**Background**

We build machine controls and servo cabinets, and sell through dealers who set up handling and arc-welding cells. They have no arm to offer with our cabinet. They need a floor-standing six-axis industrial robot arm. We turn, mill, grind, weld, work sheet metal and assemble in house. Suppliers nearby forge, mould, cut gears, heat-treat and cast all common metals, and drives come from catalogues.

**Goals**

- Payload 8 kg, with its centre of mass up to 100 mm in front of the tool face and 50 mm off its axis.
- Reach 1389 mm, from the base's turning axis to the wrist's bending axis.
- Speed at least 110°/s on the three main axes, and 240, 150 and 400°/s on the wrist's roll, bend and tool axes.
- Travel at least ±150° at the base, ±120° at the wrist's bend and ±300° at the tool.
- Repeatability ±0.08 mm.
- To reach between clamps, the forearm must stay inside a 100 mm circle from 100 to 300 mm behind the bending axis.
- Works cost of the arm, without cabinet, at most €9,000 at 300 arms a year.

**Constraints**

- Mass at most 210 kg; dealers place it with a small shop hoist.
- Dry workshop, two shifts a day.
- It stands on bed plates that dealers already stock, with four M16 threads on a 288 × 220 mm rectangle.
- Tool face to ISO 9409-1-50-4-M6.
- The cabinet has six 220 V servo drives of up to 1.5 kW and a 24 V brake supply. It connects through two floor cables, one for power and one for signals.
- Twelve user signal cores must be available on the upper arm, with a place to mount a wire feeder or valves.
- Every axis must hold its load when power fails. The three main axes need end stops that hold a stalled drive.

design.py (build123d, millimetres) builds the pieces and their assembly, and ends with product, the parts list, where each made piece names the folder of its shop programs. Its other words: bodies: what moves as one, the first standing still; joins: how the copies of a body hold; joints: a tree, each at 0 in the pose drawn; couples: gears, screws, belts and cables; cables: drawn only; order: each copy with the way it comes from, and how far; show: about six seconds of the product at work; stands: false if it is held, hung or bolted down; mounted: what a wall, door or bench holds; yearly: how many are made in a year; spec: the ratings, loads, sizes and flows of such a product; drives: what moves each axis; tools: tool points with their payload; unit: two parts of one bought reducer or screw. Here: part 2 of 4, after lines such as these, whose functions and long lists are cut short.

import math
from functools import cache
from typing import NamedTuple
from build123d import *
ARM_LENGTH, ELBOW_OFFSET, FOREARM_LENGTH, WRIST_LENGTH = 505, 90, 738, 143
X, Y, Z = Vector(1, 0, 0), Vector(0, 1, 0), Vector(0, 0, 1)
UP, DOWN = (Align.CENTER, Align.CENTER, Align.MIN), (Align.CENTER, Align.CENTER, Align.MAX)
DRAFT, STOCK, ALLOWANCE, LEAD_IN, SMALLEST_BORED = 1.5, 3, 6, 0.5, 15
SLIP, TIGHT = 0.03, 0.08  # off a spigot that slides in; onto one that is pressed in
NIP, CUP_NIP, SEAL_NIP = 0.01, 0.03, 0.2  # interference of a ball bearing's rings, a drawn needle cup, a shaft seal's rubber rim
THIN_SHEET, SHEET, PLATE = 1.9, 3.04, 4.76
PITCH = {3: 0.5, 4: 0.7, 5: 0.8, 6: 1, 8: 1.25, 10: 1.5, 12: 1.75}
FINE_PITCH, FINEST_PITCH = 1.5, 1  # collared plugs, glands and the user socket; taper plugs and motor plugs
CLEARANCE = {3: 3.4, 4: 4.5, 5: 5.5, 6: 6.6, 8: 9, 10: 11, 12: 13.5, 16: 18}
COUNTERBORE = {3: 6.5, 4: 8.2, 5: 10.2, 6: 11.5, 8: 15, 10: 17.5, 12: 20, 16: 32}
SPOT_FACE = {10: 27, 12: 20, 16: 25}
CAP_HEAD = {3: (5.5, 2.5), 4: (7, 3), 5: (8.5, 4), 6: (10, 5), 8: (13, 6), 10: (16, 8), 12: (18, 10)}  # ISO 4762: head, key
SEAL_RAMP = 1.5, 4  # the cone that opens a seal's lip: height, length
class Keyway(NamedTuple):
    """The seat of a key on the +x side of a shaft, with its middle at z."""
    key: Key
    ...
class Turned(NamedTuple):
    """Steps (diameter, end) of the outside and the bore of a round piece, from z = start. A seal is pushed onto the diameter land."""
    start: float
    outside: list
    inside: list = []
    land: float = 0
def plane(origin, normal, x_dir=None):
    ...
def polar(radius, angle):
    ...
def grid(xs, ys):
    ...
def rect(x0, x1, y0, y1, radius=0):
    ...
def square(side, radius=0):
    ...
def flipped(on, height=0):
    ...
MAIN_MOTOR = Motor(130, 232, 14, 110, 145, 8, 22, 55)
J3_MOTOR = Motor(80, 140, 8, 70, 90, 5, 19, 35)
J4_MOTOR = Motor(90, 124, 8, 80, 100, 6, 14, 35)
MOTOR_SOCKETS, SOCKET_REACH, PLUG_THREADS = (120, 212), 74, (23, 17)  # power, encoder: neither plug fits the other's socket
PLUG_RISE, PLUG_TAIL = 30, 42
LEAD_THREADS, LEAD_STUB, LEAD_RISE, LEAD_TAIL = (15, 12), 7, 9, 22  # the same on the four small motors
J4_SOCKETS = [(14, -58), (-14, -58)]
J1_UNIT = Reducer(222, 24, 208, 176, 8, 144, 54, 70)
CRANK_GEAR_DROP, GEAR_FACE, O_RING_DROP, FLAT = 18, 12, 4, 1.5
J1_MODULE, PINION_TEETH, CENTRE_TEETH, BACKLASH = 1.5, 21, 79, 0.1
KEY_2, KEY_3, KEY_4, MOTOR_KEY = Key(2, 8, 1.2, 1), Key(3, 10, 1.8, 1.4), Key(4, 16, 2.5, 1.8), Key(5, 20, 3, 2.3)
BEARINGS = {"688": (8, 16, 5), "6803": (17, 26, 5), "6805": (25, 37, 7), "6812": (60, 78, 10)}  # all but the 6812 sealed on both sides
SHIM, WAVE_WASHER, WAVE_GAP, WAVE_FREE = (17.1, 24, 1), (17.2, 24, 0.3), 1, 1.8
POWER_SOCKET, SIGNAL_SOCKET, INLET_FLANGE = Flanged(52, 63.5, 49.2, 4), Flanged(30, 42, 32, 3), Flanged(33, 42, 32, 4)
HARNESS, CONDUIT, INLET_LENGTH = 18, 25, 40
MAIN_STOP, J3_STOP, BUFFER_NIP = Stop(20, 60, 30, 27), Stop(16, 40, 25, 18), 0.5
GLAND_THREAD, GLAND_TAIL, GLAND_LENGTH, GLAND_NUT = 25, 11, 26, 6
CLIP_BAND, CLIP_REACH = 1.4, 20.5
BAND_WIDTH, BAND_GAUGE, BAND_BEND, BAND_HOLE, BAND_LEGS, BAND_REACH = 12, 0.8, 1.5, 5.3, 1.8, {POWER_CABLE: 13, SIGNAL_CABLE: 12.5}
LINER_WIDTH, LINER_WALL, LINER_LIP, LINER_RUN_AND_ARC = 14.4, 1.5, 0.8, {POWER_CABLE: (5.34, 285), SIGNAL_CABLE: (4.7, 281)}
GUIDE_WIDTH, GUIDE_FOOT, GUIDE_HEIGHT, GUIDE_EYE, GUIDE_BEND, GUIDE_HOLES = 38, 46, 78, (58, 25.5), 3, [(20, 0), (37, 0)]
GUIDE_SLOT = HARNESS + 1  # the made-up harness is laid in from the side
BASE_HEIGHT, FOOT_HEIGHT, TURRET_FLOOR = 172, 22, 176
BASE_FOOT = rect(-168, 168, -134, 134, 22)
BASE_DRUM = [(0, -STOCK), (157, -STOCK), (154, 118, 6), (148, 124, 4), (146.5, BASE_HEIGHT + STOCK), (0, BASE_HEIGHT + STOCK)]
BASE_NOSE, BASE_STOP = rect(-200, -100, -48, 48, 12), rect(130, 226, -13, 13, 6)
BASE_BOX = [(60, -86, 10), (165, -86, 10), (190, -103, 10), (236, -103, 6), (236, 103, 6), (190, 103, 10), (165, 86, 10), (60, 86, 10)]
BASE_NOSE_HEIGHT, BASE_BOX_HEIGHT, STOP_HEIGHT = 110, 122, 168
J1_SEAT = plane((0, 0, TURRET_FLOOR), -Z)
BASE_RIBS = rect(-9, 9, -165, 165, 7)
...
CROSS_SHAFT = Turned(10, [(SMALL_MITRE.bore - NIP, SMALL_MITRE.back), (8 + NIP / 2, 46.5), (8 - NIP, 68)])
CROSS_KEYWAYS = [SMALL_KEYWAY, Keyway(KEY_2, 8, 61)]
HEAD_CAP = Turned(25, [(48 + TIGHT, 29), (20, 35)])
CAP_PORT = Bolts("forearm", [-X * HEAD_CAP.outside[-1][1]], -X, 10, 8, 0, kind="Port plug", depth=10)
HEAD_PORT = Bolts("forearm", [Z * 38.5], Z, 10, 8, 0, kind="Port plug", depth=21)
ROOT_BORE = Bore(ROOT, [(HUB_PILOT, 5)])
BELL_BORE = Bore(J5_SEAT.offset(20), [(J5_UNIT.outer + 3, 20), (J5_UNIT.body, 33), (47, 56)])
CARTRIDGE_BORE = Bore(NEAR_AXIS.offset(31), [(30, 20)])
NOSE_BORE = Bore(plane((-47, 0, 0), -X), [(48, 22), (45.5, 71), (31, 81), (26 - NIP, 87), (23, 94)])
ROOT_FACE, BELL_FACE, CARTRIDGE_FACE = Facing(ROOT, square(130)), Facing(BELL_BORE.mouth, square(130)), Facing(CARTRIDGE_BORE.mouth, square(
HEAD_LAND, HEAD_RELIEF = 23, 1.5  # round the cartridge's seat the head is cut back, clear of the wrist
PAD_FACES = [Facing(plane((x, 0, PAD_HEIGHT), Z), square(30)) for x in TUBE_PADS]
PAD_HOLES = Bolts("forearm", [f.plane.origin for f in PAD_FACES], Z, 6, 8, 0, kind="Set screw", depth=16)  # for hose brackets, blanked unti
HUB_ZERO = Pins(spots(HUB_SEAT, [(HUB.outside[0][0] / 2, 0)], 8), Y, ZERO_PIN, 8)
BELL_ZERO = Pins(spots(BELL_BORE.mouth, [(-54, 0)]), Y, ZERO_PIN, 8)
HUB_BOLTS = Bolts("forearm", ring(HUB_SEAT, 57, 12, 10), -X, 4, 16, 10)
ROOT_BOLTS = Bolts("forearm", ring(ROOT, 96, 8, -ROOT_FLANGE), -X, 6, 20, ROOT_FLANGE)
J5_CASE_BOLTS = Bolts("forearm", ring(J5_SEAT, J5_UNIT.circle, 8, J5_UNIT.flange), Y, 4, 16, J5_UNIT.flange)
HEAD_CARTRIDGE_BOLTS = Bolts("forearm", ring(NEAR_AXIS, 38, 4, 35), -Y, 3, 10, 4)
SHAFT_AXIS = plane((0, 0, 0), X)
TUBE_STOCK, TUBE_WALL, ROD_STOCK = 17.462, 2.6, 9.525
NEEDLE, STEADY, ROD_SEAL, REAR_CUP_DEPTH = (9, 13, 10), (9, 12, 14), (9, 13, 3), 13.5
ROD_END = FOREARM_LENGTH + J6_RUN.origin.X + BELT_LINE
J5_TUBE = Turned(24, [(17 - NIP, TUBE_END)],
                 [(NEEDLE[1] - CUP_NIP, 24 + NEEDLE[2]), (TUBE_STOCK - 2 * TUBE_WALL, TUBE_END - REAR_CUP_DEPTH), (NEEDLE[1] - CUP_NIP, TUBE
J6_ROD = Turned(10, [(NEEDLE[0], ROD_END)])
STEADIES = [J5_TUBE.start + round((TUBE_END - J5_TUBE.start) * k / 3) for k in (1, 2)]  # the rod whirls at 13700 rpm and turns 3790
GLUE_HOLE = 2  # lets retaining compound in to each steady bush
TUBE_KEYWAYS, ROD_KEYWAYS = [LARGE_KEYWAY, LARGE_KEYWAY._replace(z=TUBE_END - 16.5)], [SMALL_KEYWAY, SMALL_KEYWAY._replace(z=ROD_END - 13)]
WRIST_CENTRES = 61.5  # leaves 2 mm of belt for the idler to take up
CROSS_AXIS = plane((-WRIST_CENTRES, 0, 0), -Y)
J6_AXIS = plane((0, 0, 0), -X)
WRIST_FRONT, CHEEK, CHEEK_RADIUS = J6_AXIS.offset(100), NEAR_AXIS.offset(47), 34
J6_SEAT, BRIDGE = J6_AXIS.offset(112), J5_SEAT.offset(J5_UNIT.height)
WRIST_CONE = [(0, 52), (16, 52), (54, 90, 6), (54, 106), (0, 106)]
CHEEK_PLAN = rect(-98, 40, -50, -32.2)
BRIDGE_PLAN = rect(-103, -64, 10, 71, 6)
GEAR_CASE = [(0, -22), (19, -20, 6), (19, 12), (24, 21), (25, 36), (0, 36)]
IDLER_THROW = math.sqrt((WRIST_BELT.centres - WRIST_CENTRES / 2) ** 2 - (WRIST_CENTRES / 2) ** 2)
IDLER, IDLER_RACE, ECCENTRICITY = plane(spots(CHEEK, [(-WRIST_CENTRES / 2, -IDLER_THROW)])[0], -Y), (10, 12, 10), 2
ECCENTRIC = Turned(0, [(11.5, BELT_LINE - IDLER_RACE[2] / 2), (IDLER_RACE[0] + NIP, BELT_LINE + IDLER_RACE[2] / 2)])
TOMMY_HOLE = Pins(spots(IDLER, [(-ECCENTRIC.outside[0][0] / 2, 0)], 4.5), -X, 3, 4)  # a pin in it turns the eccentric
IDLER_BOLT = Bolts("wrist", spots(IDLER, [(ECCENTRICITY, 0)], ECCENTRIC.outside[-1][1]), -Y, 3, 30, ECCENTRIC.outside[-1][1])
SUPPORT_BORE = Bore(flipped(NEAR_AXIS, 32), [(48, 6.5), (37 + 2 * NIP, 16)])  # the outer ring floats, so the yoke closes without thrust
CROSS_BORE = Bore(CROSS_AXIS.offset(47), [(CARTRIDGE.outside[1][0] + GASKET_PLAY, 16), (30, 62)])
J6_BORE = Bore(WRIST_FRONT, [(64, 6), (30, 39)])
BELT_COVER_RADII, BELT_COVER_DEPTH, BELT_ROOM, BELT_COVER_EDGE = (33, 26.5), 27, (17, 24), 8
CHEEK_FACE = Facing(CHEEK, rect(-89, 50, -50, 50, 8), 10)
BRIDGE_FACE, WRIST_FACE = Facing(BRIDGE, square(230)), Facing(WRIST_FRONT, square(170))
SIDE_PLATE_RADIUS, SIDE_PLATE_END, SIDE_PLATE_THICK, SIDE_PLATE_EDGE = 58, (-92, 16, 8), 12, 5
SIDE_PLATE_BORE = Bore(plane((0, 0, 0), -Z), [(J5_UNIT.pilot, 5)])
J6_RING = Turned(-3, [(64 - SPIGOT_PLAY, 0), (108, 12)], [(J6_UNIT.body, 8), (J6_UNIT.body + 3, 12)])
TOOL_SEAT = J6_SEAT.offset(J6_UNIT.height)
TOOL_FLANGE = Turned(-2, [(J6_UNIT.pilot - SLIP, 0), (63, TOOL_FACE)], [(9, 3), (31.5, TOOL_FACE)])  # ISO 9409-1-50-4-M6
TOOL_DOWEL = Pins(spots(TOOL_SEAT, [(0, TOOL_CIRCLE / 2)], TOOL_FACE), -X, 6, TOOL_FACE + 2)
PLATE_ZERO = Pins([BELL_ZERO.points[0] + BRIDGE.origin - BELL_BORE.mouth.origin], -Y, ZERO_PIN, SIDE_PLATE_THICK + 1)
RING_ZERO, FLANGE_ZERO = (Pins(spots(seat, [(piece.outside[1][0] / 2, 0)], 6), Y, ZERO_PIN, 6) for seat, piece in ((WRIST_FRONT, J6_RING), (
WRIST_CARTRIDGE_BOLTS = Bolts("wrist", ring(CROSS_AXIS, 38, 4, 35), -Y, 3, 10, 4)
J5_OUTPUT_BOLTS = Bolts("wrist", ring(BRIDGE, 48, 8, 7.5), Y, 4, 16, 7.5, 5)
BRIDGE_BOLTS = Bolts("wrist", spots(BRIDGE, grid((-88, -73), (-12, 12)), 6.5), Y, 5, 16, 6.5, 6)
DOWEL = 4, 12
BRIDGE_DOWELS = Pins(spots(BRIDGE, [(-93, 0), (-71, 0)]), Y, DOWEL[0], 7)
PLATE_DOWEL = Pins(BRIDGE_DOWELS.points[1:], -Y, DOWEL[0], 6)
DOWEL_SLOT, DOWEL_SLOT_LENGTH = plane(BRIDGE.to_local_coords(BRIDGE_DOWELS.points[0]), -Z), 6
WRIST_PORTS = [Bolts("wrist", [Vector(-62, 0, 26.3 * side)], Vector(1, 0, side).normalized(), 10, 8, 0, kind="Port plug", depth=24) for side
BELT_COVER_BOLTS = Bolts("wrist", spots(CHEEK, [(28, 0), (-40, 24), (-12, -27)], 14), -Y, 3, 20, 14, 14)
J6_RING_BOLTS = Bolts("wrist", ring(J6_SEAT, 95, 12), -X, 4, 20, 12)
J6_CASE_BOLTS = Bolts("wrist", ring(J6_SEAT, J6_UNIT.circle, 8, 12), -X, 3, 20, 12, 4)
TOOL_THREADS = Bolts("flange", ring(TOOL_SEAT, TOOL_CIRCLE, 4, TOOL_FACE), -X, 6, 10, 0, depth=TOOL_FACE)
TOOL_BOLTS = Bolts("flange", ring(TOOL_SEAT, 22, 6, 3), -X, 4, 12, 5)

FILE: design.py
# ================================================================ features
def outline(corners, inset=0):
    """A face through corners (x, y) or (x, y, radius). inset moves the sides of an anticlockwise outline inward."""
    points, bends = [Vector(*c[:2]) for c in corners], []
    for k, corner in enumerate(corners):
        a, b = (points[k - 1] - points[k]).normalized(), (points[(k + 1) % len(points)] - points[k]).normalized()
        point = points[k] + (a + b) * (inset / b.cross(a).Z if inset else 0)
        radius, half = corner[2] if len(corner) > 2 else 0, math.acos(max(a.dot(b), -1)) / 2
        if radius:
            crown = point + (a + b).normalized() * (radius / math.sin(half) - radius)
            bends.append([point + a * radius / math.tan(half), crown, point + b * radius / math.tan(half)])
        else:
            bends.append([point])
    edges = []
    for bend, after in zip(bends, bends[1:] + bends[:1]):
        edges += [Edge.make_three_point_arc(*bend)] if len(bend) > 1 else []
        edges.append(Edge.make_line(bend[-1], after[0]))
    face = Face(Wire(edges))
    return face if face.normal_at().Z > 0 else -face


def disc(radius, x=0, y=0):
    return Face(Wire.make_circle(radius, Plane((x, y, 0))))


def prism(on, face, height):
    return Solid.extrude(face, Z * height).moved(on.location)


def drafted(on, face, height, edge=0):
    """A cast boss or pocket that narrows away from on, to either side, with its far edge rounded."""
    solid = Solid.extrude_taper(face, Z * abs(height), DRAFT)
    if edge:
        solid = solid.fillet(edge, solid.faces().sort_by(Axis.Z)[-1].edges())
    return (solid if height > 0 else solid.mirror(Plane.XY)).moved(on.location)


def both_ways(on, face, height, edge=0):
    """A boss across the parting plane on."""
    return drafted(on, face, height, edge) + drafted(on, face, -height, edge)


def spun(on, corners):
    """Corners (radius, height) revolved about the normal of on."""
    return Solid.revolve(outline(corners).moved(Plane.XZ.location), 360, Axis.Z).moved(on.location)


def rod(on, diameter, start, end):
    return Solid.make_cylinder(diameter / 2, end - start, on.offset(start))


def stepped(start, steps, sign, land=0):
    """Points (radius, z) along the outside (sign 1) or the bore (-1) of a turned piece, with a lead-in on each open edge."""
    points = []
    for k, (diameter, end) in enumerate(steps):
        r = diameter / 2
        drilled = sign < 0 and diameter < SMALLEST_BORED
        first, last = (not drilled and (not 0 <= n < len(steps) or sign * (diameter - steps[n][0]) > 4 * LEAD_IN) for n in (k - 1, k + 1))
        points += [(r - sign * LEAD_IN, start), (r, start + LEAD_IN)] if first else [(r, start)]
        height, length = SEAL_RAMP if diameter == land else (LEAD_IN, LEAD_IN)
        points += [(r, end - length), (r - sign * height, end)] if last else [(r, end)]
        start = end
    return points


def half_section(piece):
    bore = stepped(piece.start, piece.inside, -1) or [(0, piece.start), (0, piece.outside[-1][1])]
    return outline(stepped(piece.start, piece.outside, 1, piece.land) + bore[::-1]).moved(Plane.XZ.location)


def cut(*solids):
    for solid in solids:
        add(solid, mode=Mode.SUBTRACT)


def blend(solid, radius):
    """Adds solid to a casting, with a fillet where the two meet."""
    add(solid)
    fillet(edges(Select.NEW), radius)


def face_off(*facings):
    cut(*(prism(f.plane, outline(f.corners), f.height) for f in facings))


def bore_out(*bores):
    for mouth, steps, lead_in in bores:
        corners, top = [(0, 0)], 0
        for diameter, depth in steps:
            corners += [(diameter / 2 + LEAD_IN, -top), (diameter / 2, -top - LEAD_IN)] if lead_in else [(diameter / 2, -top)]
            corners.append((diameter / 2, -depth))
            top = depth
        cut(spun(mouth, corners + [(0, -top)]))


def seats(bolts, frame=Plane.XY, height=0):
    """Where the heads or washers bear, for a piece that is built on frame."""
    return [frame.location.inverse() * plane(p, bolts.out).offset(height).location for p in bolts.points]


def pitch_of(bolts):
    return {"Grease plug": FINE_PITCH, "User socket": FINE_PITCH, "Lead gland": FINE_PITCH, "Port plug": FINEST_PITCH}.get(bolts.kind) or PITCH[bolts.size]


def tapped_depth(bolts):
    return bolts.depth or math.ceil(bolts.length - bolts.grip + 3.2 * pitch_of(bolts))


def tap(*patterns, frame=Plane.XY):
    for bolts in patterns:
        with Locations(*seats(bolts, frame, -bolts.grip)):
            Cylinder(bolts.size / 2, tapped_depth(bolts), align=DOWN, mode=Mode.SUBTRACT)
        if bolts.sink and not bolts.grip:
            spot_face(bolts, SPOT_FACE[bolts.size], bolts.sink, frame)


def spot_face(bolts, diameter, height, frame=Plane.XY):
    with Locations(*seats(bolts, frame)):
        Cylinder(diameter / 2, height, align=UP, mode=Mode.SUBTRACT)


def drill(*patterns, frame=Plane.XY):
    for bolts in patterns:
        with Locations(*seats(bolts, frame)):
            Cylinder(CLEARANCE[bolts.size] / 2, bolts.grip, align=DOWN, mode=Mode.SUBTRACT)
        if bolts.sink:
            spot_face(bolts, COUNTERBORE[bolts.size], bolts.sink, frame)


def ream(*patterns, frame=Plane.XY):
    for pins in patterns:
        with Locations(*seats(pins, frame)):
            Cylinder(pins.size / 2, pins.depth, align=DOWN, mode=Mode.SUBTRACT)


def key_outline(key):
    half = (key.length - key.width) / 2
    return hull((-half, 0, key.width / 2), (half, 0, key.width / 2))


def key_in(keyway):
    return prism(keyway.floor, key_outline(keyway.key), keyway.key.width)


def hub_keyway(key, bore, length):
    cut(prism(Plane.XY, outline(rect(0, bore / 2 + key.rise, -key.width / 2, key.width / 2)), length))


def flank(module, teeth):
    """Points (radius, half angle in degrees) on an involute flank of 20 degrees, from root to tip."""
    pitch = module * teeth / 2
    base = pitch * math.cos(math.radians(20))

    def involute(r):
        angle = math.acos(min(base / r, 1))
        return math.tan(angle) - angle

    radii = pitch - 1.25 * module, max(base, pitch - module), pitch, pitch + module
    return [(r, math.degrees((math.pi * module / 2 - BACKLASH) / (2 * pitch) + involute(pitch) - involute(r))) for r in radii]


def tooth_edges(points, angle=0):
    left, right = ([polar(r, angle + side * half) for r, half in points] for side in (-1, 1))
    return [Edge.make_line(*left[:2]), Edge.make_three_point_arc(*left[1:]), Edge.make_line(left[3], right[3]),
            Edge.make_three_point_arc(*right[:0:-1]), Edge.make_line(right[1], right[0])]


def gear_face(module, teeth):
    each = [tooth_edges(flank(module, teeth), 360 * k / teeth) for k in range(teeth)]
    return Face(Wire([e for tooth, after in zip(each, each[1:] + each[:1]) for e in (*tooth, Edge.make_line(tooth[-1] @ 1, after[0] @ 0))]))


def hull(*circles):
    """The face inside a band laid anticlockwise round circles (x, y, radius)."""
    runs = []
    for (x0, y0, r0), (x1, y1, r1) in zip(circles, circles[1:] + circles[:1]):
        angle = math.degrees(math.atan2(y1 - y0, x1 - x0) - math.acos((r0 - r1) / math.hypot(x1 - x0, y1 - y0)))
        runs.append((Vector(x0, y0) + polar(r0, angle), Vector(x1, y1) + polar(r1, angle), angle))
    edges = []
    for (x, y, r), before, run in zip(circles, runs[-1:] + runs, runs):
        crown = Vector(x, y) + polar(r, before[2] + (run[2] - before[2]) % 360 / 2)
        edges += [Edge.make_three_point_arc(before[1], crown, run[0]), Edge.make_line(*run[:2])]
    return Face(Wire(edges))


# ================================================================ base
@cache
def base_casting():
    sole = Plane.XY.offset(-STOCK)
    with BuildPart() as base:
        add(spun(Plane.XY, BASE_DRUM))
        blend(drafted(sole, outline(BASE_FOOT), FOOT_HEIGHT + STOCK, 4), 6)
        blend(drafted(sole, outline(BASE_NOSE), BASE_NOSE_HEIGHT + STOCK, 6), 4)
        blend(drafted(sole, outline(BASE_BOX), BASE_BOX_HEIGHT + STOCK, 5), 3)
        blend(drafted(Plane.XY.offset(BASE_BOX_HEIGHT - 6), outline(BASE_STOP), STOP_HEIGHT - BASE_BOX_HEIGHT + 6, 3), 2)
        blend(drafted(sole, outline(BASE_RIBS), 104, 3), 4)  # side ribs
        add(drafted(sole.rotated((0, 0, BASE_PAD_ANGLE)), outline(BASE_PAD), 108, 3))
        cut(spun(Plane.XY, BASE_WELL))  # well
    return base.part


@cache
def base_room():
    with BuildPart() as room:
        add(spun(Plane.XY, BASE_VAULT))
        blend(drafted(Plane.XY.offset(-10), outline(BASE_NOSE, 12), BASE_NOSE_HEIGHT - 3, 6), 6)  # the loop leans on these corners
        add(drafted(Plane.XY.offset(12), outline(BASE_TUNNEL), 90, 5))
        add(drafted(Plane.XY.offset(13), outline(PANEL_ROOM), 97, 5))
        add(prism(PANEL.offset(-30), outline(PANEL_WINDOW), 42))
        cut(prism(DRAIN.offset(DRAIN_RADIUS - 14), outline(DRAIN_RIB), 115))  # rib for the drain
    return room.part

def make_base():
    with BuildPart() as base:
        add(base_casting())
        cut(base_room())
        face_off(BASE_SOLE, BASE_RIM, DECK_FACE, PANEL_FACE, BASE_GUIDE_FACE, LOOP_CLIP_FACE, *EAR_POCKETS)
        bore_out(DECK_BORE)
        drill(ANCHORS, DECK_BOLTS, DRAIN_WELL, DRAIN_WAY)
        tap(PANEL_BOLTS, BASE_GUIDE_BOLTS, LOOP_CLIP_BOLTS, BOTTOM_BOLTS, DRAIN_PORT)
        ream(BASE_ZERO)
    return base.part


def make_bottom_plate():
    with BuildPart() as plate:
        with BuildSketch():
            Circle(BOTTOM_RADIUS)
            with PolarLocations(0, len(EAR_POCKETS), 180 / len(EAR_POCKETS)):
                add(outline(BOTTOM_EAR, EAR_PLAY))
        extrude(amount=THIN_SHEET)
        drill(BOTTOM_BOLTS, frame=BOTTOM)
    return plate.part


def make_connector_plate():
    with BuildPart() as plate:
        extrude(outline(PANEL_OUTLINE), SHEET)
        for seat, socket in zip(SOCKETS, (POWER_SOCKET, SIGNAL_SOCKET)):
            with Locations(PANEL.to_local_coords(seat.origin)):
                Hole((socket.shell + 1) / 2)
        drill(PANEL_BOLTS, frame=PANEL)
        tap(POWER_BOLTS, SIGNAL_BOLTS, EARTH_BOLT, CLAMP_BOLTS, BOARD_BOLTS, frame=PANEL)
    return plate.part


def make_battery_clamp():
    t, r, half, top, end = CLAMP_SHEET, CLAMP_BEND, CLAMP_ROOM[0] / 2, CLAMP_ROOM[1], CLAMP_SPAN / 2
    side = [(half, top, r), (half, 0, r + t), (end, 0, 0), (end, t, 0), (half + t, t, r), (half + t, top + t, r + t)]
    with BuildPart() as clamp:
        extrude(Plane.XZ * outline(side + [(-x, z, radius) for x, z, radius in side[::-1]]), CLAMP_WIDTH / 2, both=True)
        drill(CLAMP_BOLTS, frame=BATTERY)
    return clamp.part


def make_battery_board():
    with BuildPart() as board:
        Box(*BOARD_SIZE, align=UP)
        with GridLocations(BOARD_HOLES, 0, 2, 1):
            Hole(1.6)
    return board.part


def make_cable_tube():
    with BuildPart() as tube:
        revolve(half_section(CABLE_TUBE), Axis.Z)
    return tube.part


# ================================================================ turret
@cache
def turret_casting():
    x, y, top = J1_MOUNT.origin
    with BuildPart() as turret:
        add(spun(Plane.XY, TURRET_PLATE))
        blend(prism(Plane.XY.offset(200), outline([(x - 50, 0, 8), (x - 46, y - 48, 44), (x + 46, y - 48, 44), (x + 50, 0, 8)]), 110), 5)  # pedestal
        blend([drafted(Plane.XZ, outline(COLUMN), 56, 5), drafted(Plane.XZ, outline(COLUMN), -30, 5)], 3)
        add(spun(SHOULDER, SHOULDER_DRUM))
        table = prism(Plane.XY.offset(290), outline([(x - 69, 14, 14), (x - 66, y - 66, 20), (x + 66, y - 66, 20), (x + 69, 14, 14)]), 45)
        blend(table & both_ways(Plane.XZ, outline(rect(-80, 110, 295, top + 6)), 150), 5)
        add(drafted(Plane.XZ, outline(CABLE_BOX), 168 + STOCK))
        add(drafted(Plane.XZ, outline(EYE_LUG), 78, 3))
        blend(drafted(Plane.XZ, outline(ZERO_LUG), 128, 2), 2)
        blend(drafted(Plane.XZ, outline(FAR_LUG), -166, 4), 2)
        for plug in J2_PLUGS.points:
            blend(drafted(Plane.XZ.offset(20), disc(13, plug.X, plug.Z), 41), 3)
        collar = ((disc(COLLAR[1]) - disc(COLLAR[0])) & outline(COLLAR_SECTOR)).face()
        add(drafted(flipped(SHOULDER), collar.fillet_2d(5, collar.vertices()), 70, 3))
        add([drafted(Plane.XZ, outline(lug), reach, 3) for lug, reach in ((COLUMN_RIB, 63), (DOME_BOSS, 130), (REAR_LUG, 36))])
        add(both_ways(Plane.XZ, outline(J1_STOP_BOSS), 24, 3))
        blend(drafted(Plane.XZ, outline(J2_STOP_BOSS), -J2_BORE.mouth.origin.Y, 3), 3)
    return turret.part


@cache
def turret_room():
    with BuildPart() as room:
        add(spun(Plane.XY, TURRET_CHAMBER))
        top = Plane.XY.offset(PINION_BORE.mouth.origin.Z)
        cut(prism(top.rotated((0, 0, J1_MOTOR_ANGLE)), outline(PINION_BRIDGE), -25))
        add(spun(J1_MOUNT, PINION_WELL))  # pinion well
        add(drafted(top, outline(PEDESTAL_ROOM), 56, 5))
        add(drafted(Plane.XY.offset(210), outline(COLUMN_ROOM), 74, 6))  # column
    return room.part


@cache
def turret_gallery():
    with BuildPart() as gallery:
        extrude(Plane.XZ.offset(136) * outline(CABLE_ROOM), 44)
        add(rod(TUNNEL, TUNNEL_BORE, -142, 8))
    return gallery.part


def make_turret():
    with BuildPart() as turret:
        add(turret_casting())
        cut(turret_room(), turret_gallery(), spun(SHOULDER, SHOULDER_CHAMBER))
        face_off(TURRET_SOLE, J1_MOTOR_FACE, J2_MOTOR_FACE, J2_RIM, TURRET_COVER_FACE, BLOCK_FACE, FAR_FACE)
        bore_out(J1_BORE, CENTRE_BORE, J1_MOTOR_BORE, PINION_BORE, J2_BORE, J2_MOTOR_BORE)
        tap(J1_CASE_BOLTS, J2_CASE_BOLTS, TURRET_COVER_BOLTS, BLOCK_BOLTS, EYE_BOLTS, GUIDE_BOLTS, J1_MOTOR_BOLTS, J2_MOTOR_BOLTS)
        tap(J1_PLUGS, J2_PLUGS, LEAD_GLANDS)
        drill(TURRET_HOLES)
        ream(*STOP_SEATS, *TURRET_ZEROS)
    return turret.part


def make_turret_cover():
    with BuildPart() as cover:
        extrude(outline(TURRET_COVER_OUTLINE), SHEET)
        drill(TURRET_COVER_BOLTS, frame=TURRET_COVER)
    return cover.part


def make_conduit_guide():
    section = [(0, 0, GUIDE_BEND + SHEET), (GUIDE_FOOT, 0), (GUIDE_FOOT, SHEET), (SHEET, SHEET, GUIDE_BEND), (SHEET, GUIDE_HEIGHT), (0, GUIDE_HEIGHT)]
    with BuildPart() as guide:
        extrude(Plane.XZ * outline(section), GUIDE_WIDTH / 2, both=True)
        fillet(guide.edges().filter_by(Axis.X).group_by(Axis.Z)[-1], GUIDE_EYE[1] / 2)
        with Locations(plane((0, 0, GUIDE_EYE[0]), X)):
            Hole(GUIDE_EYE[1] / 2)
        with Locations((0, 0, GUIDE_EYE[0])):
            Box(4 * SHEET, GUIDE_SLOT, GUIDE_HEIGHT, align=UP, mode=Mode.SUBTRACT)
        drill(GUIDE_BOLTS, frame=GUIDE)
    return guide.part


def make_j1_pinion():
    teeth_start = PINION.outside[-2][1]
    with BuildPart() as pinion:
        revolve(half_section(PINION), Axis.Z)
        with BuildSketch(Plane.XY.offset(teeth_start)):
            Circle(PINION.outside[-1][0])
            add(gear_face(J1_MODULE, PINION_TEETH), mode=Mode.SUBTRACT)
        extrude(amount=PINION_END - teeth_start, mode=Mode.SUBTRACT)
        tap(PINION_SCREWS, frame=J1_MOUNT)
    return pinion.part


# ================================================================ lower arm
def arm_outline(inset=0, top=None):
    """The bowed outline of the arm; with top, only the thick part below that height."""
    front, back = ARM_FRONT + inset, ARM_BACK - inset
    with BuildSketch() as shape:
        Circle(ARM_HUB - inset)
        if top:
            add(outline(rect(front, back, 0, top, 8)))
        else:
            add(outline([(front, 0), (back, 0), (back, ARM_LENGTH), (6 - ARM_TOP + inset, ARM_LENGTH + 14), (front, ARM_LENGTH - 120, 200)]))
            with Locations((0, ARM_LENGTH)):
                Circle(ARM_TOP - inset)
        fillet([v for v in shape.vertices() if 10 < v.Y < ARM_HUB or not top and abs(v.X - back) < 0.01], 45 + inset)
    return shape.face()


@cache
def arm_casting():
    inner, floor, outer = (Plane.XZ.offset(-y) for y in (ARM_INNER, ARM_FLOOR, ARM_OUTER + 6))
    with BuildPart() as arm:
        add(drafted(inner, arm_outline(), ARM_INNER - ARM_OUTER - 5))
        ramp = prism(Plane.YZ.offset(-130), outline(ARM_RAMP), 260)
        add(drafted(inner, arm_outline(), 16, 4) & ramp)
        add([drafted(inner, outline(ARM_STRIKER), -22), drafted(inner, outline(ARM_STRIKER), 14)])
        cut(drafted(outer, arm_outline(ARM_WALL + 2), ARM_OUTER + 6 - ARM_FLOOR, 6))  # channel
        for p in ARM_COVER_BOLTS.points:
            add(drafted(floor.offset(2), disc(8.5, p.X, p.Z), -40))
        for clip in CLIPS:
            add(drafted(clip.offset(-2), disc(8, CLIP_REACH), 2 + STOCK))
        cut(prism(Plane.YZ.offset(-130), outline(ARM_SIDE), 260))
        root_well = (disc(ARM_HUB - ARM_WALL - 2) & outline(rect(-120, 120, -120, ARM_BOX[0]))).face()
        cut(drafted(floor, root_well.fillet_2d(16, root_well.vertices().group_by(Axis.Y)[-1]), 35, 5))  # wells for the bolts
        cut(drafted(floor, disc(ARM_LENGTH - ARM_BOX[1], 0, ARM_LENGTH), 21, 5))
        add(drafted(ARM_ROOT.offset(-5), disc(72), 5 + STOCK))
        add(drafted(ARM_HEAD.offset(-3), disc(52), 3 + STOCK))
        add(drafted(ARM_PANEL.offset(-2), outline(ARM_PANEL_OUTLINE, -1), 4))
        add([drafted(inner, outline(ARM_LEDGE), 4, 2), drafted(inner, outline(ARM_TAB), 18.5, 2)])
    return arm.part


@cache
def arm_room():
    wall = Plane.XZ.offset(ARM_WALL - ARM_FLOOR)
    front, back, low, high = ARM_FRONT + ARM_WALL, ARM_BACK - ARM_WALL, ARM_BOX[0] + ARM_WALL, ARM_BOX[1] - ARM_WALL
    with BuildPart() as room:
        add(drafted(wall, outline([(front, low, 10), (back, low, 10), (back, high, 10), (front + 12, high, 10), (front, ARM_LENGTH - 120, 190)]), 19, 4))
        add(drafted(wall, outline(rect(front - 1, back + 1, low - 1, ARM_STEP - 4, 10)), 34, 5))
        cut(prism(wall, disc(J3_STOP.pin, J3_STOP_SEAT.points[0].X, J3_STOP_SEAT.points[0].Z), 30))  # post for the stop pin
        extrude(ARM_PANEL.offset(-12) * outline(ARM_WINDOW), 20)
        add([prism(wall, disc(ARM_CORE_HOLE / 2, *at), -ARM_WALL - 4) for at in ARM_CORE_HOLES])
    return room.part


def make_lower_arm():
    with BuildPart() as arm:
        add(arm_casting())
        cut(arm_room())
        face_off(ARM_ROOT_FACE, ARM_HEAD_FACE, ARM_PANEL_FACE, ARM_COVER_FACE, *CLIP_FACES)
        bore_out(ARM_ROOT_BORE, ARM_HEAD_BORE)
        drill(ARM_ROOT_BOLTS, ARM_HEAD_BOLTS, ARM_STUDS)
        tap(ARM_COVER_BOLTS, GAUGE_HOLES, ARM_PANEL_BOLTS, CLIP_BOLTS, J3_PORTS)
        ream(J3_STOP_SEAT, ARM_ZEROS)
    return arm.part


def make_arm_cover():
    with BuildPart() as cover:
        extrude(outline(ARM_COVER_OUTLINE), SHEET)
        drill(ARM_COVER_BOLTS, frame=ARM_COVER)
    return cover.part


def make_arm_panel():
    with BuildPart() as panel:
        extrude(outline(ARM_PANEL_OUTLINE), THIN_SHEET)
        drill(ARM_PANEL_BOLTS, frame=ARM_PANEL)
    return panel.part


# ================================================================ elbow
@cache
def elbow_casting():
    with BuildPart() as elbow:
        add([drafted(Plane.XZ, outline(ELBOW_BOX), 175), drafted(Plane.XZ, outline(ELBOW_BOX), -65)])
        add(prism(Plane.YZ.offset(-70), outline(ELBOW_SECTION), 200), mode=Mode.INTERSECT)
        blend([drafted(Plane.XZ, outline(MOTOR_BOX), 173 + STOCK), drafted(Plane.XZ, outline(MOTOR_BOX), -30, 6)], 2.5)
        add(spun(J4_AXIS, BARREL))
        add(drafted(Plane.XZ, disc(ELBOW_HUB + 1), -78 - STOCK))
        add([drafted(Plane.XZ, outline(ZERO_BOSS), -78 - STOCK), drafted(Plane.XZ, outline(LOWER_STRIKER), -77)])
        add(drafted(Plane.XZ.offset(-30), Rot(0, 0, -UPPER_STRIKER_ANGLE) * outline(UPPER_STRIKER), -47, 3))
        add([drafted(Plane.XZ, outline(pad), reach, 2) for pad in ROOF_PADS for reach in (32, -24)])
    return elbow.part


@cache
def elbow_room():
    with BuildPart() as room:
        extrude(Plane.YZ.offset(-43) * outline(ELBOW_ROOM), 145)
        cut(prism(Plane.XZ.offset(-60), outline(ROOF_SLOPE), 240))
        extrude(Plane.XZ.offset(-12) * outline(MOTOR_ROOM), 173)
        extrude(Plane.XZ.offset(150) * outline(MOTOR_HATCH), 35)
        cut(*(prism(HATCH, outline(lug), -8) for lug in HATCH_LUGS))
        add(spun(J4_AXIS, BARREL_ROOM))
        cut(spun(plane((0, 0, 0), Y), J3_BOSS))  # seat of the J3 drive
        add(spun(plane((0, 0, 0), Y), J3_OPENING))
        for p in REAR_COVER_BOLTS.points:
            cut(rod(plane(p, X), 18, -30, -10))
        cut(rod(HANGER, 16, HANGER_DROP, HANGER_DROP + HANGER_BOLT.grip))
        for mount in (J5_MOUNT, J6_MOUNT):
            extrude(mount.offset(-20) * outline(square(66, 5)), 36)
    return room.part


def make_j3_adapter():
    with BuildPart() as adapter:
        revolve(half_section(J3_ADAPTER), Axis.Z)
        drill(J3_CASE_BOLTS, frame=J3_MOUNT)
        tap(J3_MOTOR_BOLTS, frame=J3_MOUNT)
    return adapter.part


def make_elbow_housing():
    with BuildPart() as elbow:
        add(elbow_casting())
        cut(elbow_room())
        face_off(J3_RIM, J4_RIM, J4_MOTOR_FACE, BACK_FACE, SIDE_FACE, JUNCTION_FACE, INLET_FACE, ROOF_FACE)
        bore_out(J3_BORE, J4_SEAT_BORE, J4_MOTOR_BORE, TAIL_BORE, INLET_BORE, JUNCTION_BORE)
        drill(J4_LEADS, LUG_HOLES, HANGER_BOLT)
        tap(J3_CASE_BOLTS, J4_CASE_BOLTS, J4_MOTOR_BOLTS, SIDE_COVER_BOLTS, JUNCTION_BOLTS, REAR_COVER_BOLTS, INLET_BOLTS)
        tap(J5_PLATE_BOLTS, J6_PLATE_BOLTS, TAIL_BOLTS, ROOF_HOLES)
        ream(*ELBOW_ZEROS)
    return elbow.part


def make_tail_holder():
    with BuildPart() as holder:
        revolve(half_section(TAIL_HOLDER), Axis.Z)
        drill(TAIL_BOLTS, frame=BACK)
        tap(JACKING_THREADS, frame=BACK)
    return holder.part

def rear_cover_body(wall, start):
    """The hood of the rear cover; with wall, the room inside it."""
    lean = math.tan(math.radians(DRAFT))
    levels = [(start, wall + lean * start), (REAR_COVER_SIDE - 0.4 * wall, wall + lean * REAR_COVER_SIDE), (REAR_COVER_DEPTH - wall, 0.4 * wall + REAR_COVER_SLOPE)]
    with BuildPart() as hood:
        loft([Pos(0, 0, z) * outline(REAR_COVER_OUTLINE, inset) for z, inset in levels], ruled=True)
        for x, y in REAR_EARS:  # a flute leads to each screw
            notch = outline(square(40 + 2 * wall, 7 + wall)).moved(Pos(x + math.copysign(13, x), y + math.copysign(13, y)))
            cut(prism(Plane.XY.offset(start), notch, 120) if wall else drafted(Plane.XY.offset(100), outline(square(45, 9.5)).moved(Pos(notch.center())), -93))
    return hood.part


def make_rear_cover():
    with BuildPart() as cover:
        add(rear_cover_body(0, -STOCK))
        cut(rear_cover_body(COVER_WALL, -2 * STOCK))
        face_off(COVER_RIM)
        drill(REAR_COVER_BOLTS, frame=BACK)
    return cover.part


def make_junction_cover():
    with BuildPart() as cover:
        extrude(outline(JUNCTION_OUTLINE), JUNCTION_DEPTH)
        fillet(cover.edges().group_by(Axis.Z)[-1], JUNCTION_EDGE)
        face_off(*JUNCTION_POCKETS)
        drill(JUNCTION_BOLTS, frame=JUNCTION)
        tap(USER_SOCKET, frame=JUNCTION)
    return cover.part


def make_side_cover():
    with BuildPart() as cover:
        extrude(outline(SIDE_COVER_OUTLINE), SHEET)
        drill(SIDE_COVER_BOLTS, frame=SIDE_COVER)
    return cover.part


def make_motor_plate():
    with BuildPart() as plate:
        with BuildSketch():
            add(outline(MOTOR_PLATE_OUTLINE))
            with Locations(*PLATE_SLOTS):
                SlotOverall(8.5, CLEARANCE[5], mode=Mode.SUBTRACT)
        extrude(amount=PLATE)
        bore_out(MOTOR_PLATE_BORE)
        tap(J5_MOTOR_BOLTS, frame=J5_MOUNT)
    return plate.part


def make_j4_sleeve():
    with BuildPart() as sleeve:
        revolve(half_section(SLEEVE), Axis.Z)
        drill(SLEEVE_BOLTS, frame=SLEEVE_SEAT)
        cut(key_in(SLEEVE_KEYWAY))
    return sleeve.part


# ================================================================ forearm
def make_j4_hub():
    with BuildPart() as hub:
        revolve(half_section(HUB), Axis.Z)
        drill(HUB_BOLTS, frame=HUB_SEAT)
        tap(ROOT_BOLTS, frame=HUB_SEAT)
        ream(HUB_ZERO, frame=HUB_SEAT)
    return hub.part


@cache
def forearm_casting():
    end = ROOT.origin.X
    head_ends, root_end = (both_ways(Plane.XY, outline(limits), 62) for limits in (rect(-70, 70, -35, 70.5), rect(400, end + 4.5, -70, 70)))
    with BuildPart() as collar:
        add(spun(SHAFT_AXIS, [(0, COLLAR_START - 6), (49, COLLAR_START, 2), (54, end - ROOT_FLANGE - 3), (ROOT_RADIUS, end - ROOT_FLANGE - 2), (ROOT_RADIUS, end + 9), (0, end + 9)]) & root_end)
        for p in ROOT_BOLTS.points:  # a flute leads to each screw
            flute = hull((p.Y, p.Z, 6.2), (p.Y + math.copysign(8, p.Y), p.Z + math.copysign(40, p.Z), 16))
            cut(prism(SHAFT_AXIS.offset(COLLAR_START - 10), flute, end - ROOT_FLANGE - COLLAR_START + 6))
    with BuildPart() as forearm:
        for x, wide, high in NECK_ROWS:
            with BuildSketch(SHAFT_AXIS.offset(x)):
                Ellipse(wide, high)
        loft()
        add(spun(SHAFT_AXIS, TUBE))
        add(collar.part)
        for way in (Y, Z):  # ribs run out from the collar
            add(Solid.make_loft([outline(rect(-high, high, -wide, wide, 4)).outer_wire().moved(plane((x, 0, 0), X, way).location)
                                 for x, high, wide in TUBE_RIBS]))
        blend(spun(plane((0, 0, 0), Y, -X), HEAD) & head_ends, 4)
        add(spun(plane((0, 0, 0), Y, -X), BELL_LIP))
        for x in TUBE_PADS:
            blend(spun(plane((x, 0, 0), Z), [(0, 24), (13, 24), (11, PAD_HEIGHT + 2), (0, PAD_HEIGHT + STOCK)]), 5)
    return forearm.part


@cache
def forearm_room():
    with BuildPart() as room:
        add(spun(SHAFT_AXIS, TUBE_ROOM))
        add(spun(plane((0, 0, 0), Y), BELL_ROOM))
    return room.part


def make_forearm():
    with BuildPart() as forearm:
        add(forearm_casting())
        cut(forearm_room())
        face_off(ROOT_FACE, BELL_FACE, CARTRIDGE_FACE, *PAD_FACES)
        cut(spun(ROOT, rect(GROOVE_RADIUS, 70, -ROOT_FLANGE - GROOVE_WIDTH, -ROOT_FLANGE)))  # seat of the screw heads
        cut(spun(CARTRIDGE_BORE.mouth, rect(HEAD_LAND, 46, -HEAD_RELIEF, 1)))
        bore_out(ROOT_BORE, BELL_BORE, CARTRIDGE_BORE, NOSE_BORE)
        drill(ROOT_BOLTS)
        tap(J5_CASE_BOLTS, HEAD_CARTRIDGE_BOLTS, PAD_HOLES, HEAD_PORT)
        ream(BELL_ZERO)
    return forearm.part


def make_j5_tube():
    with BuildPart() as tube:
        revolve(half_section(J5_TUBE), Axis.Z)
        ends = tube.faces().filter_by(Axis.Z).sort_by(Axis.Z)
        chamfer([end.inner_wires()[0].edge() for end in (ends[0], ends[-1])], LEAD_IN)
        cut(*(key_in(keyway) for keyway in TUBE_KEYWAYS))
        cut(*(rod(plane((0, 0, z), X), GLUE_HOLE, 0, TUBE_STOCK) for z in STEADIES))
    return tube.part


def make_j6_rod():
    with BuildPart() as bar:
        with Locations((0, 0, J6_ROD.start)):
            Cylinder(NEEDLE[0] / 2, ROD_END - J6_ROD.start, align=UP)
        chamfer(bar.edges().filter_by(GeomType.CIRCLE), LEAD_IN)
        cut(*(key_in(keyway) for keyway in ROD_KEYWAYS))
    return bar.part


def make_head_cap():
    with BuildPart() as cap:
        revolve(half_section(HEAD_CAP), Axis.Z)
        tap(CAP_PORT, frame=J6_AXIS)
    return cap.part


def make_cartridge():
    with BuildPart() as cartridge:
        revolve(half_section(CARTRIDGE), Axis.Z)
        drill(HEAD_CARTRIDGE_BOLTS, frame=NEAR_AXIS)
    return cartridge.part


def make_cross_shaft():
    with BuildPart() as shaft:
        revolve(half_section(CROSS_SHAFT), Axis.Z)
        cut(*(key_in(keyway) for keyway in CROSS_KEYWAYS))
    return shaft.part


# ================================================================ wrist
@cache
def wrist_casting():
    cheek, bridge = outline(CHEEK_PLAN), outline(BRIDGE_PLAN)
    ends = both_ways(Plane.XY, outline(rect(-104.5, -40, -70, 70)), 60)
    with BuildPart() as body:
        add(both_ways(Plane.XY, cheek, 40))
        add(prism(NEAR_AXIS, hull((0, 0, CHEEK_RADIUS), (-WRIST_CENTRES, 0, CHEEK_RADIUS - 2)), 60), mode=Mode.INTERSECT)
        add(spun(J6_AXIS, WRIST_CONE) & ends)
        blend(spun(CROSS_AXIS, GEAR_CASE) & ends, 2)  # bevel gear case
        add(both_ways(Plane.XY, bridge, 24, 4))
    return body.part


def make_wrist_body():
    with BuildPart() as body:
        add(wrist_casting())
        face_off(CHEEK_FACE, BRIDGE_FACE, WRIST_FACE)
        bore_out(SUPPORT_BORE, CROSS_BORE, J6_BORE)
        tap(WRIST_CARTRIDGE_BOLTS, BRIDGE_BOLTS, BELT_COVER_BOLTS, J6_RING_BOLTS, IDLER_BOLT, *WRIST_PORTS)
        ream(BRIDGE_DOWELS)
    return body.part


def side_plate_outline():
    x, y, radius = SIDE_PLATE_END
    return hull((0, 0, SIDE_PLATE_RADIUS), (x, y, radius), (x, -y, radius))


def dowel_slot_outline():
    half, radius = (DOWEL_SLOT_LENGTH - DOWEL[0]) / 2, DOWEL[0] / 2
    return DOWEL_SLOT * hull((-half, 0, radius), (half, 0, radius))


def make_side_plate():
    with BuildPart() as plate:
        extrude(side_plate_outline(), SIDE_PLATE_THICK)
        fillet(plate.edges().group_by(Axis.Z)[-1], SIDE_PLATE_EDGE)
        bore_out(SIDE_PLATE_BORE)
        drill(J5_OUTPUT_BOLTS, BRIDGE_BOLTS, frame=BRIDGE)
        ream(PLATE_DOWEL, PLATE_ZERO, frame=BRIDGE)
        extrude(dowel_slot_outline(), -PLATE_DOWEL.depth, mode=Mode.SUBTRACT)
    return plate.part


def belt_cover_outline():
    return hull((0, 0, BELT_COVER_RADII[0]), (-WRIST_CENTRES, 0, BELT_COVER_RADII[1]))


def belt_room_outline():
    return hull(*[(x, y, BELT_ROOM[0]) for x, y in ((0, 0), (-WRIST_CENTRES, 0), (-WRIST_CENTRES / 2, -IDLER_THROW))])


def make_belt_cover():
    with BuildPart() as cover:
        extrude(belt_cover_outline(), BELT_COVER_DEPTH)
        fillet(cover.edges().group_by(Axis.Z)[-1], BELT_COVER_EDGE)
        extrude(belt_room_outline(), BELT_ROOM[1], mode=Mode.SUBTRACT)
        drill(BELT_COVER_BOLTS, frame=CHEEK)
    return cover.part


def make_idler_eccentric():
    with BuildPart() as eccentric:
        revolve(half_section(ECCENTRIC), Axis.Z)
        drill(IDLER_BOLT, frame=IDLER)
        ream(TOMMY_HOLE, frame=IDLER)
    return eccentric.part


def make_j6_ring():
    with BuildPart() as adapter:
        revolve(half_section(J6_RING), Axis.Z)
        drill(J6_RING_BOLTS, frame=WRIST_FRONT)
        tap(J6_CASE_BOLTS, frame=WRIST_FRONT)
        ream(RING_ZERO, frame=WRIST_FRONT)
    return adapter.part


def make_tool_flange():
    with BuildPart() as flange:
        revolve(half_section(TOOL_FLANGE), Axis.Z)
        drill(TOOL_BOLTS, frame=TOOL_SEAT)
        tap(TOOL_THREADS, frame=TOOL_SEAT)
        ream(TOOL_DOWEL, FLANGE_ZERO, frame=TOOL_SEAT)
    return flange.part


# ================================================================ bought pieces
def hexagon(flats):
    return outline([polar(flats / math.sqrt(3), 60 * k) for k in range(6)])


def hex_socket(height, key, depth):
    cut(prism(Plane.XY.offset(height), hexagon(key), -depth))


def make_nut(size, flats, height):
    with BuildPart() as nut:
        extrude(hexagon(flats), height)
        Hole(size / 2)
    return nut.part


def make_screw(size, length):
    head, key = CAP_HEAD[size]
    with BuildPart() as screw:
        Cylinder(head / 2, size, align=UP)
        Cylinder(size / 2, length, align=DOWN)
        rims = screw.edges().filter_by(GeomType.CIRCLE).sort_by(Axis.Z)
        chamfer([rims[0], rims[-1]], size / 10)
        hex_socket(size, key, 0.55 * size)
    return screw.part


def make_button_screw():
    with BuildPart() as screw:
        add(spun(Plane.XY, [(0, -10), (1.6, -10), (2, -9.5), (2, 0), (3.8, 0), (3.8, 0.35), (3.2, 1.3, 2), (1.6, 2.2), (0, 2.2)]))
        hex_socket(2.2, 2.5, 1.4)
    return screw.part


def make_set_screw(size, length):
    with BuildPart() as screw:
        Cylinder(size / 2, length, align=DOWN)
        chamfer(screw.edges().sort_by(Axis.Z)[0], 0.12 * size)
        hex_socket(0, size / 2, 0.45 * size)
    return screw.part


def make_lifting_eye():  # DIN 580 M10
    with BuildPart() as eye:
        add(spun(Plane.XY, [(0, -17), (4.2, -17), (5, -16), (5, 0), (12.5, 0), (12.5, 3.6), (2.8, 8), (0, 8)]))
        with Locations(plane((0, 0, 23), Y)):
            Torus(17.5, 5)
    return eye.part


def make_grease_plug():  # DIN 908 M12 x 1.5
    with BuildPart() as plug:
        Cylinder(8.5, 3, align=UP)
        Cylinder(J1_PLUGS.size / 2, J1_PLUGS.length, align=DOWN)
        hex_socket(3, 6, 6)
    return plug.part


def make_lead_gland():
    with BuildPart() as gland:
        extrude(hexagon(24), 6)
        add(spun(Plane.XY, [(0, -LEAD_GLANDS.length), (10, -LEAD_GLANDS.length), (10, 8), (12, 8), (12, LEAD_GLAND_LENGTH, 3), (0, LEAD_GLAND_LENGTH)]))
        cut(*(rod(Plane((x, y, 0)), d, -LEAD_GLANDS.length, LEAD_GLAND_LENGTH) for x, y, d in LEAD_WAYS))
    return gland.part


def make_grommet(hole, ways):
    with BuildPart() as grommet:
        Cylinder(hole / 2 + SEAL_NIP, GROMMET, align=DOWN)
        chamfer(grommet.edges().sort_by(Axis.Z)[0], 1)
        cut(*(rod(Plane((x, y, 0)), d, -GROMMET, 0) for x, y, d in ways))
    return grommet.part


def make_harness_hanger():
    with BuildPart() as hanger:
        add([rod(Plane.XZ, HARNESS + 6, -7, 7), rod(Plane.XY, 11, 0, HANGER_DROP)])
        cut(rod(Plane.XZ, HARNESS, -7, 7), rod(Plane.XY, HANGER_BOLT.size, HANGER_DROP - 8, HANGER_DROP))
    return hanger.part


def make_user_socket():
    with BuildPart() as socket:
        add(spun(Plane.XY, [(0, -8), (8, -8), (8, 0), (11.5, 0), (11.5, 5), (8.5, 5), (8.5, 24), (10.5, 24), (10.5, 48, 1), (7, 48), (7, 38), (0, 38)]))
    return socket.part


def make_flange(size):
    with BuildPart() as flange:
        extrude(outline(square(size.side, 4)), 3)
        with Locations(*size.holes):
            Hole(CLEARANCE[size.screw] / 2)
    return flange.part


def make_socket(size):
    r = size.shell / 2
    with BuildPart() as socket:
        add([make_flange(size), spun(Plane.XY, [(0, -14), (r, -14), (r, 20), (r - 2, 20), (r - 2, 10), (0, 10)])])
        with Locations((0, r - 2, 10)):
            Box(3, 3, 10, align=UP)  # key
    return socket.part


def make_conduit_inlet():
    r = INLET_FLANGE.shell / 2
    with BuildPart() as inlet:
        add([make_flange(INLET_FLANGE), spun(Plane.XY, [(0, -8), (r, -8, 1), (r, 18, 1), (14, 18), (14, 22), (16, 22), (16, INLET_LENGTH, 2), (0, INLET_LENGTH)])])
        Hole(HARNESS / 2)
        Cone(HARNESS / 2 + 3, HARNESS / 2, 8, align=DOWN, mode=Mode.SUBTRACT)
    return inlet.part


def make_gland():
    r = GLAND_THREAD / 2
    with BuildPart() as gland:
        extrude(hexagon(33), 6)
        add(spun(Plane.XY, [(0, -GLAND_TAIL), (r, -GLAND_TAIL), (r, 8), (16, 8), (16, GLAND_LENGTH, 2), (0, GLAND_LENGTH)]))
        Hole(HARNESS / 2)
    return gland.part


def make_conduit_clip():
    r = CONDUIT / 2 + CLIP_BAND
    with BuildPart() as clip:
        with BuildSketch(Plane.XZ):
            add([outline(rect(0, CLIP_REACH + 6, 0, 2 * CLIP_BAND)), disc(r, 0, r)])
            add(disc(CONDUIT / 2, 0, r), mode=Mode.SUBTRACT)
        extrude(amount=6, both=True)
        drill(CLIP_BOLTS, frame=CLIPS[0])
    return clip.part


def make_loop_clip(diameter):
    r, bend = diameter / 2 + LINER_WALL + BAND_GAUGE / 2, BAND_BEND + BAND_GAUGE / 2  # to the middle of the band
    centre, upper, end = r + BAND_GAUGE / 2, BAND_LEGS - BAND_GAUGE / 2, BAND_REACH[diameter] + BAND_WIDTH / 2
    fall = math.degrees(math.asin((centre - upper - bend) / (r + bend)))
    heel = polar(r + bend, fall)[0]
    with BuildPart() as band:
        with BuildLine(Plane.XZ) as path:
            Line((end, BAND_GAUGE / 2), (0, BAND_GAUGE / 2))
            CenterArc((0, centre), r, -90, -270 - fall)
            CenterArc((heel, upper + bend), bend, 180 - fall, 90 + fall)
            Line((heel, upper), (end, upper))
        with BuildSketch(Plane(origin=(end, 0, BAND_GAUGE / 2), x_dir=Y, z_dir=-X)):
            Rectangle(BAND_WIDTH, BAND_GAUGE)
        sweep(path=path.line)
        with Locations((BAND_REACH[diameter], 0)):
            Cylinder(BAND_HOLE / 2, 10, mode=Mode.SUBTRACT)
        fillet(band.edges().filter_by(Axis.Z).group_by(Axis.X)[-1], 0.4 * BAND_WIDTH)  # the legs' rounded ends
    return band.part


def make_clip_liner(diameter):
    run, arc = LINER_RUN_AND_ARC[diameter]
    with BuildPart() as liner:
        with BuildSketch(Plane.YZ) as channel:  # it grips the band's edges
            with Locations((0, (BAND_GAUGE + LINER_WALL - LINER_LIP) / 2)):
                Rectangle(LINER_WIDTH, BAND_GAUGE + LINER_WALL + LINER_LIP)
            with Locations((0, BAND_GAUGE / 2)):
                Rectangle(BAND_WIDTH + 0.1, BAND_GAUGE + 0.1, mode=Mode.SUBTRACT)
            with Locations((0, -0.5)):
                Rectangle(BAND_WIDTH - 4, 1.2, mode=Mode.SUBTRACT)
        extrude(amount=run)
        revolve(channel.sketch, axis=Axis((0, 0, diameter / 2 + LINER_WALL + BAND_GAUGE), Y), revolution_arc=arc)
        split(bisect_by=Plane.XY)  # the screw presses the lips flat
    return liner.part


def make_deck_bush():
    bore, seat, rim, lip = BUSH_BORE / 2, (DECK_BORE.steps[-1][0] + SEAL_NIP) / 2, BUSH_FLANGE[0] / 2, BUSH_FLANGE[1]
    with BuildPart() as bush:
        add(spun(Plane.XY, [(bore, -BUSH_LENGTH), (seat - 1, -BUSH_LENGTH), (seat, 1 - BUSH_LENGTH), (seat, 0), (rim, 0), (rim, lip, 1), (bore, lip, 5)]))
    return bush.part


def make_connector_block():
    with BuildPart() as block:
        extrude(outline(rect(-29, 29, -9, 9, 4)), 4)
        Box(38, 22, 26, align=UP)
        drill(BLOCK_BOLTS, frame=BLOCK)
    return block.part


def make_battery():
    with BuildPart() as pack:
        Box(*BATTERY_SIZE, align=UP)
        fillet(pack.edges().filter_by(Axis.X), 7)
        fillet(pack.faces().filter_by(Axis.X).edges(), 2)
    return pack.part


def make_battery_pad():
    with BuildPart() as pad:
        Box(*BATTERY_PAD, align=UP)
    return pad.part


def make_earth_lug():
    with BuildPart() as lug:
        extrude(hull((0, 0, 5), (-12, 0, 2.5)), 1)
        add(rod(plane((0, 0, 2.6), -X), 5, 8, 17))
        Hole(2.65)
    return lug.part


def make_sleeve(bore, outer, width):
    """A washer, a spacer or a drawn-cup needle bearing."""
    with BuildPart() as sleeve:
        Cylinder(outer / 2, width, align=UP)
        Hole(bore / 2)
    return sleeve.part


def make_key(key):
    with BuildPart() as piece:
        extrude(key_outline(key), key.width)
    return piece.part


def make_pin(diameter, length):
    with BuildPart() as pin:
        Cylinder(diameter / 2, length, align=UP)
        chamfer(pin.edges().filter_by(GeomType.CIRCLE), LEAD_IN)
    return pin.part


def make_steady_bush():
    with BuildPart() as bush:
        Cylinder(STEADY[1] / 2, STEADY[2])
        Hole(STEADY[0] / 2 + SLIP)
        chamfer(bush.edges().filter_by(GeomType.CIRCLE).sort_by(SortBy.RADIUS)[:2], 0.8)
    return bush.part


def make_wave_washer():
    """Three waves, drawn 0.3 higher than their gap."""
    bore, outer, sheet = WAVE_WASHER
    wave = (WAVE_GAP + 0.3 - sheet) / 2
    rims = [Edge.make_spline([(*polar(d / 2, a), polar(wave, 3 * a)[0] - sheet / 2) for a in range(0, 360, 10)], periodic=True) for d in (bore, outer)]
    with BuildPart() as washer:
        extrude(Face.make_surface_from_curves(*rims), sheet, dir=Z)
    return washer.part


def make_seal(bore, outer, width):
    r, big = bore / 2, (outer + SEAL_NIP) / 2
    with BuildPart() as seal:
        add(spun(Plane.XY, [(r + 1, 0), (big, 0), (big, width), (big - 1.5, width), (big - 1.5, 1.5), (r + 2.5, 1.5), (r + 2.5, width - 1), (r, width - 1), (r, width - 2.5)]))
    return seal.part


def make_rod_seal():
    lip, rim, width = ROD_SEAL[0] / 2 - SEAL_NIP, (ROD_SEAL[1] + SEAL_NIP) / 2, ROD_SEAL[2]
    with BuildPart() as seal:
        add(spun(Plane.XY, [(lip + 1, 0), (rim, 0), (rim, width), (lip + 1, width), (lip, width / 2), (lip, width / 4)]))
    return seal.part


def make_o_ring(bore):
    with BuildPart() as seal:
        Torus(bore / 2 + 1, 1)
    return seal.part


def make_bearing_ring(name, inner):
    bore, outer, width = BEARINGS[name]
    split = bore + 0.32 * (outer - bore)
    return make_sleeve(bore, split, width) if inner else make_sleeve(split + 0.2, outer, width)


def lead_sockets(m):
    """The power and the encoder socket of a small motor; each lead leaves along x."""
    if m is J4_MOTOR:
        return [Plane((x, y, J4_LEADS.grip), polar(1, -35), Z) for x, y in J4_SOCKETS]
    tail = -Y if m is J3_MOTOR else X
    return [Plane(tail.cross(Z) * side - Z * m.length, tail, -Z) for side in (11, -11)]

def make_motor(m):
    """Case of an AC servo motor: flange, stator, brake and encoder cap. The shaft points along +z."""
    half, cap = m.frame / 2, 0.82 * m.length
    flute = polar(m.circle / 2, 45)[0] - CAP_HEAD[m.screw][0] / 2 - 1
    with BuildPart() as motor:
        extrude(outline(square(m.frame, m.frame / 6)), -cap)
        for x, y in grid((-1, 1), (-1, 1)):  # corners are cut back for the screws
            cut(prism(Plane((x * (flute + half), y * (flute + half), -m.flange)), outline(square(m.frame, m.screw)), -cap))
        for z in (0.2 * m.length, 0.62 * m.length):  # joints of the end shields
            cut(prism(Plane.XY.offset(-z), outline(square(m.frame + 2)) - outline(square(m.frame - 2)), -1.5))
        add(spun(Plane.XY, [(0, -cap), (0.8 * half, -cap), (0.78 * half, -m.length, 5), (0, -m.length)]))
        Cylinder((m.pilot - SLIP) / 2, 3, align=UP)
        if m in (MAIN_MOTOR, J4_MOTOR):
            with Locations((0, 0, -0.41 * m.length)), PolarLocations(half, 4), GridLocations(0, m.frame / 10, 1, 6):  # cooling ribs
                Box(3, m.frame / 25, 0.36 * m.length, mode=Mode.SUBTRACT)
            with Locations((0, 0, -m.length)), PolarLocations(0.6 * half, 4, 45):  # screws of the encoder cap
                Cylinder(2.75, 2, align=DOWN)
        if m is J4_MOTOR:  # plug housing
            add(prism(Plane.XY.offset(-1), outline(rect(-26, 26, -half - 26, 5 - half, 6)), -84))
        if m is MAIN_MOTOR:  # power and encoder sockets
            for z, size in zip(MOTOR_SOCKETS, PLUG_THREADS):
                add([rod(plane((0, 0, -z), Y), size + 8, 40, SOCKET_REACH), rod(plane((0, 0, -z), Y), size, 40, SOCKET_REACH + 10)])
        else:
            add([rod(socket, size, -16 if m is J4_MOTOR else -4, LEAD_STUB) for socket, size in zip(lead_sockets(m), LEAD_THREADS)])
        cut(rod(Plane.XY, m.shaft + 0.2, 8 - m.length, 3), rod(Plane.XY, half + 1, -0.78 * m.length - 0.5, -0.15 * m.length + 0.5))
        with PolarLocations(m.circle / 2, 4, 45):
            Hole(CLEARANCE[m.screw] / 2, m.flange)
    return motor.part


def make_rotor(m):
    """Shaft with its flat or key, magnet rotor and brake disc."""
    with BuildPart() as rotor:
        add(rod(Plane.XY, m.shaft - SLIP, 9 - m.length, m.reach))
        add([rod(Plane.XY, m.frame / 2, -0.6 * m.length, -0.15 * m.length), rod(Plane.XY, m.frame / 2, -0.78 * m.length, -0.73 * m.length)])
        if m.shaft > 14:
            cut(prism(Plane.XY.offset(m.reach), outline(rect(m.shaft / 2 - FLAT, 20, -20, 20)), 8 - m.reach), rod(Plane.XY, 6, m.reach - 16, m.reach))
        else:
            add(key_in(Keyway(MOTOR_KEY, m.shaft, m.reach - 12)))
    return rotor.part


def make_motor_plug(size):
    r = size / 2
    with BuildPart() as plug:
        add(spun(Plane.XY, [(r, 0), (r + 5, 0), (r + 5, 14, 1), (r + 2, 14), (r + 2, PLUG_RISE + r + 2, r - 1), (0, PLUG_RISE + r + 2), (0, 11), (r, 11)]))
        add(spun(plane((0, 0, PLUG_RISE), X), [(0, 0), (r, 0), (r, 20), (r + 3, 20), (r + 3, 32, 1), (r - 2, 34), (r - 3, PLUG_TAIL), (0, PLUG_TAIL)]))
    return plug.part


def make_lead_plug(size):
    r = size / 2
    with BuildPart() as plug:
        add([spun(Plane.XY, [(0, 0), (r + 2, 0), (r + 2, 16, 1), (0, 16)]), rod(plane((0, 0, LEAD_RISE), X), size - 4, 0, LEAD_TAIL)])
        cut(rod(Plane.XY, size, 0, LEAD_STUB + 1))
    return plug.part


def make_cycloidal_case(unit, bolts, seat):
    with BuildPart() as case:
        revolve(half_section(Turned(-unit.below, [(unit.body - SLIP, 0), (unit.outer, unit.flange), (unit.body - 1, unit.height - 4)], [(unit.output + 0.4, unit.height - 4)])), Axis.Z)
        cut(spun(Plane.XY, rect(unit.body / 2 - 1.6, unit.body, -O_RING_DROP - 1.35, -O_RING_DROP + 1.35)))
        cut(rod(Plane.XY, unit.output + 12.4, 2.8, unit.flange - 2.8))  # pin ring
        drill(bolts, frame=seat)
    return case.part


def make_cycloidal_carrier(unit, bolts, seat, sun, bore=0, ports=()):
    """Output carrier with its two lobed discs and three crank gears; sun is the diameter of the gear that drives them. Grease passes at ports."""
    gear = min((unit.output - sun) / 4, sun)
    with BuildPart() as carrier:
        revolve(half_section(Turned(2 - unit.below, [(unit.output, unit.height), (unit.pilot - SLIP, unit.height + 4)])), Axis.Z)
        add([rod(Plane.XY, unit.output + 12, 3, unit.flange / 2 - 0.5), rod(Plane.XY, unit.output + 12, unit.flange / 2 + 0.5, unit.flange - 3)])
        with Locations((0, 0, -CRANK_GEAR_DROP)), PolarLocations(sun / 2 + gear + 0.2, 3):
            Cylinder(gear, 8, align=UP)
            Cylinder(7, 14, align=UP)
        cut(rod(Plane.XY, bore or sun + 2, -unit.below, unit.height + 4 if bore else 8))
        if bore:
            cut(rod(Plane.XY, sun + 0.2, -2.1, 6.1))
        for x, y, _ in map(seat.to_local_coords, ports):
            cut(rod(Plane((x, y, 0)), 8, -unit.below, unit.height + 4))
        tap(bolts, frame=seat)
    return carrier.part


def make_centre_gear():
    with BuildPart() as gear:
        extrude(Plane.XY.offset(-CRANK_GEAR_DROP - 2) * gear_face(J1_MODULE, CENTRE_TEETH), GEAR_FACE, dir=-Z)
        add(rod(Plane.XY, 64, -CRANK_GEAR_DROP - 2, 1.8 - J1_UNIT.below))
        add([rod(Plane.XY, 56.8, -10, 6), rod(Plane.XY, 64, -2, 6)])  # journal and its bearing
        seat = J1_SEAT.to_local_coords(CENTRE_BORE.mouth.origin).Z - 1
        add([rod(Plane.XY, 65, seat, -CRANK_GEAR_DROP - 4), rod(Plane.XY, BEARINGS["6812"][0] + NIP, seat - BEARINGS["6812"][2], seat)])  # upper journal
        Hole(26)
    return gear.part
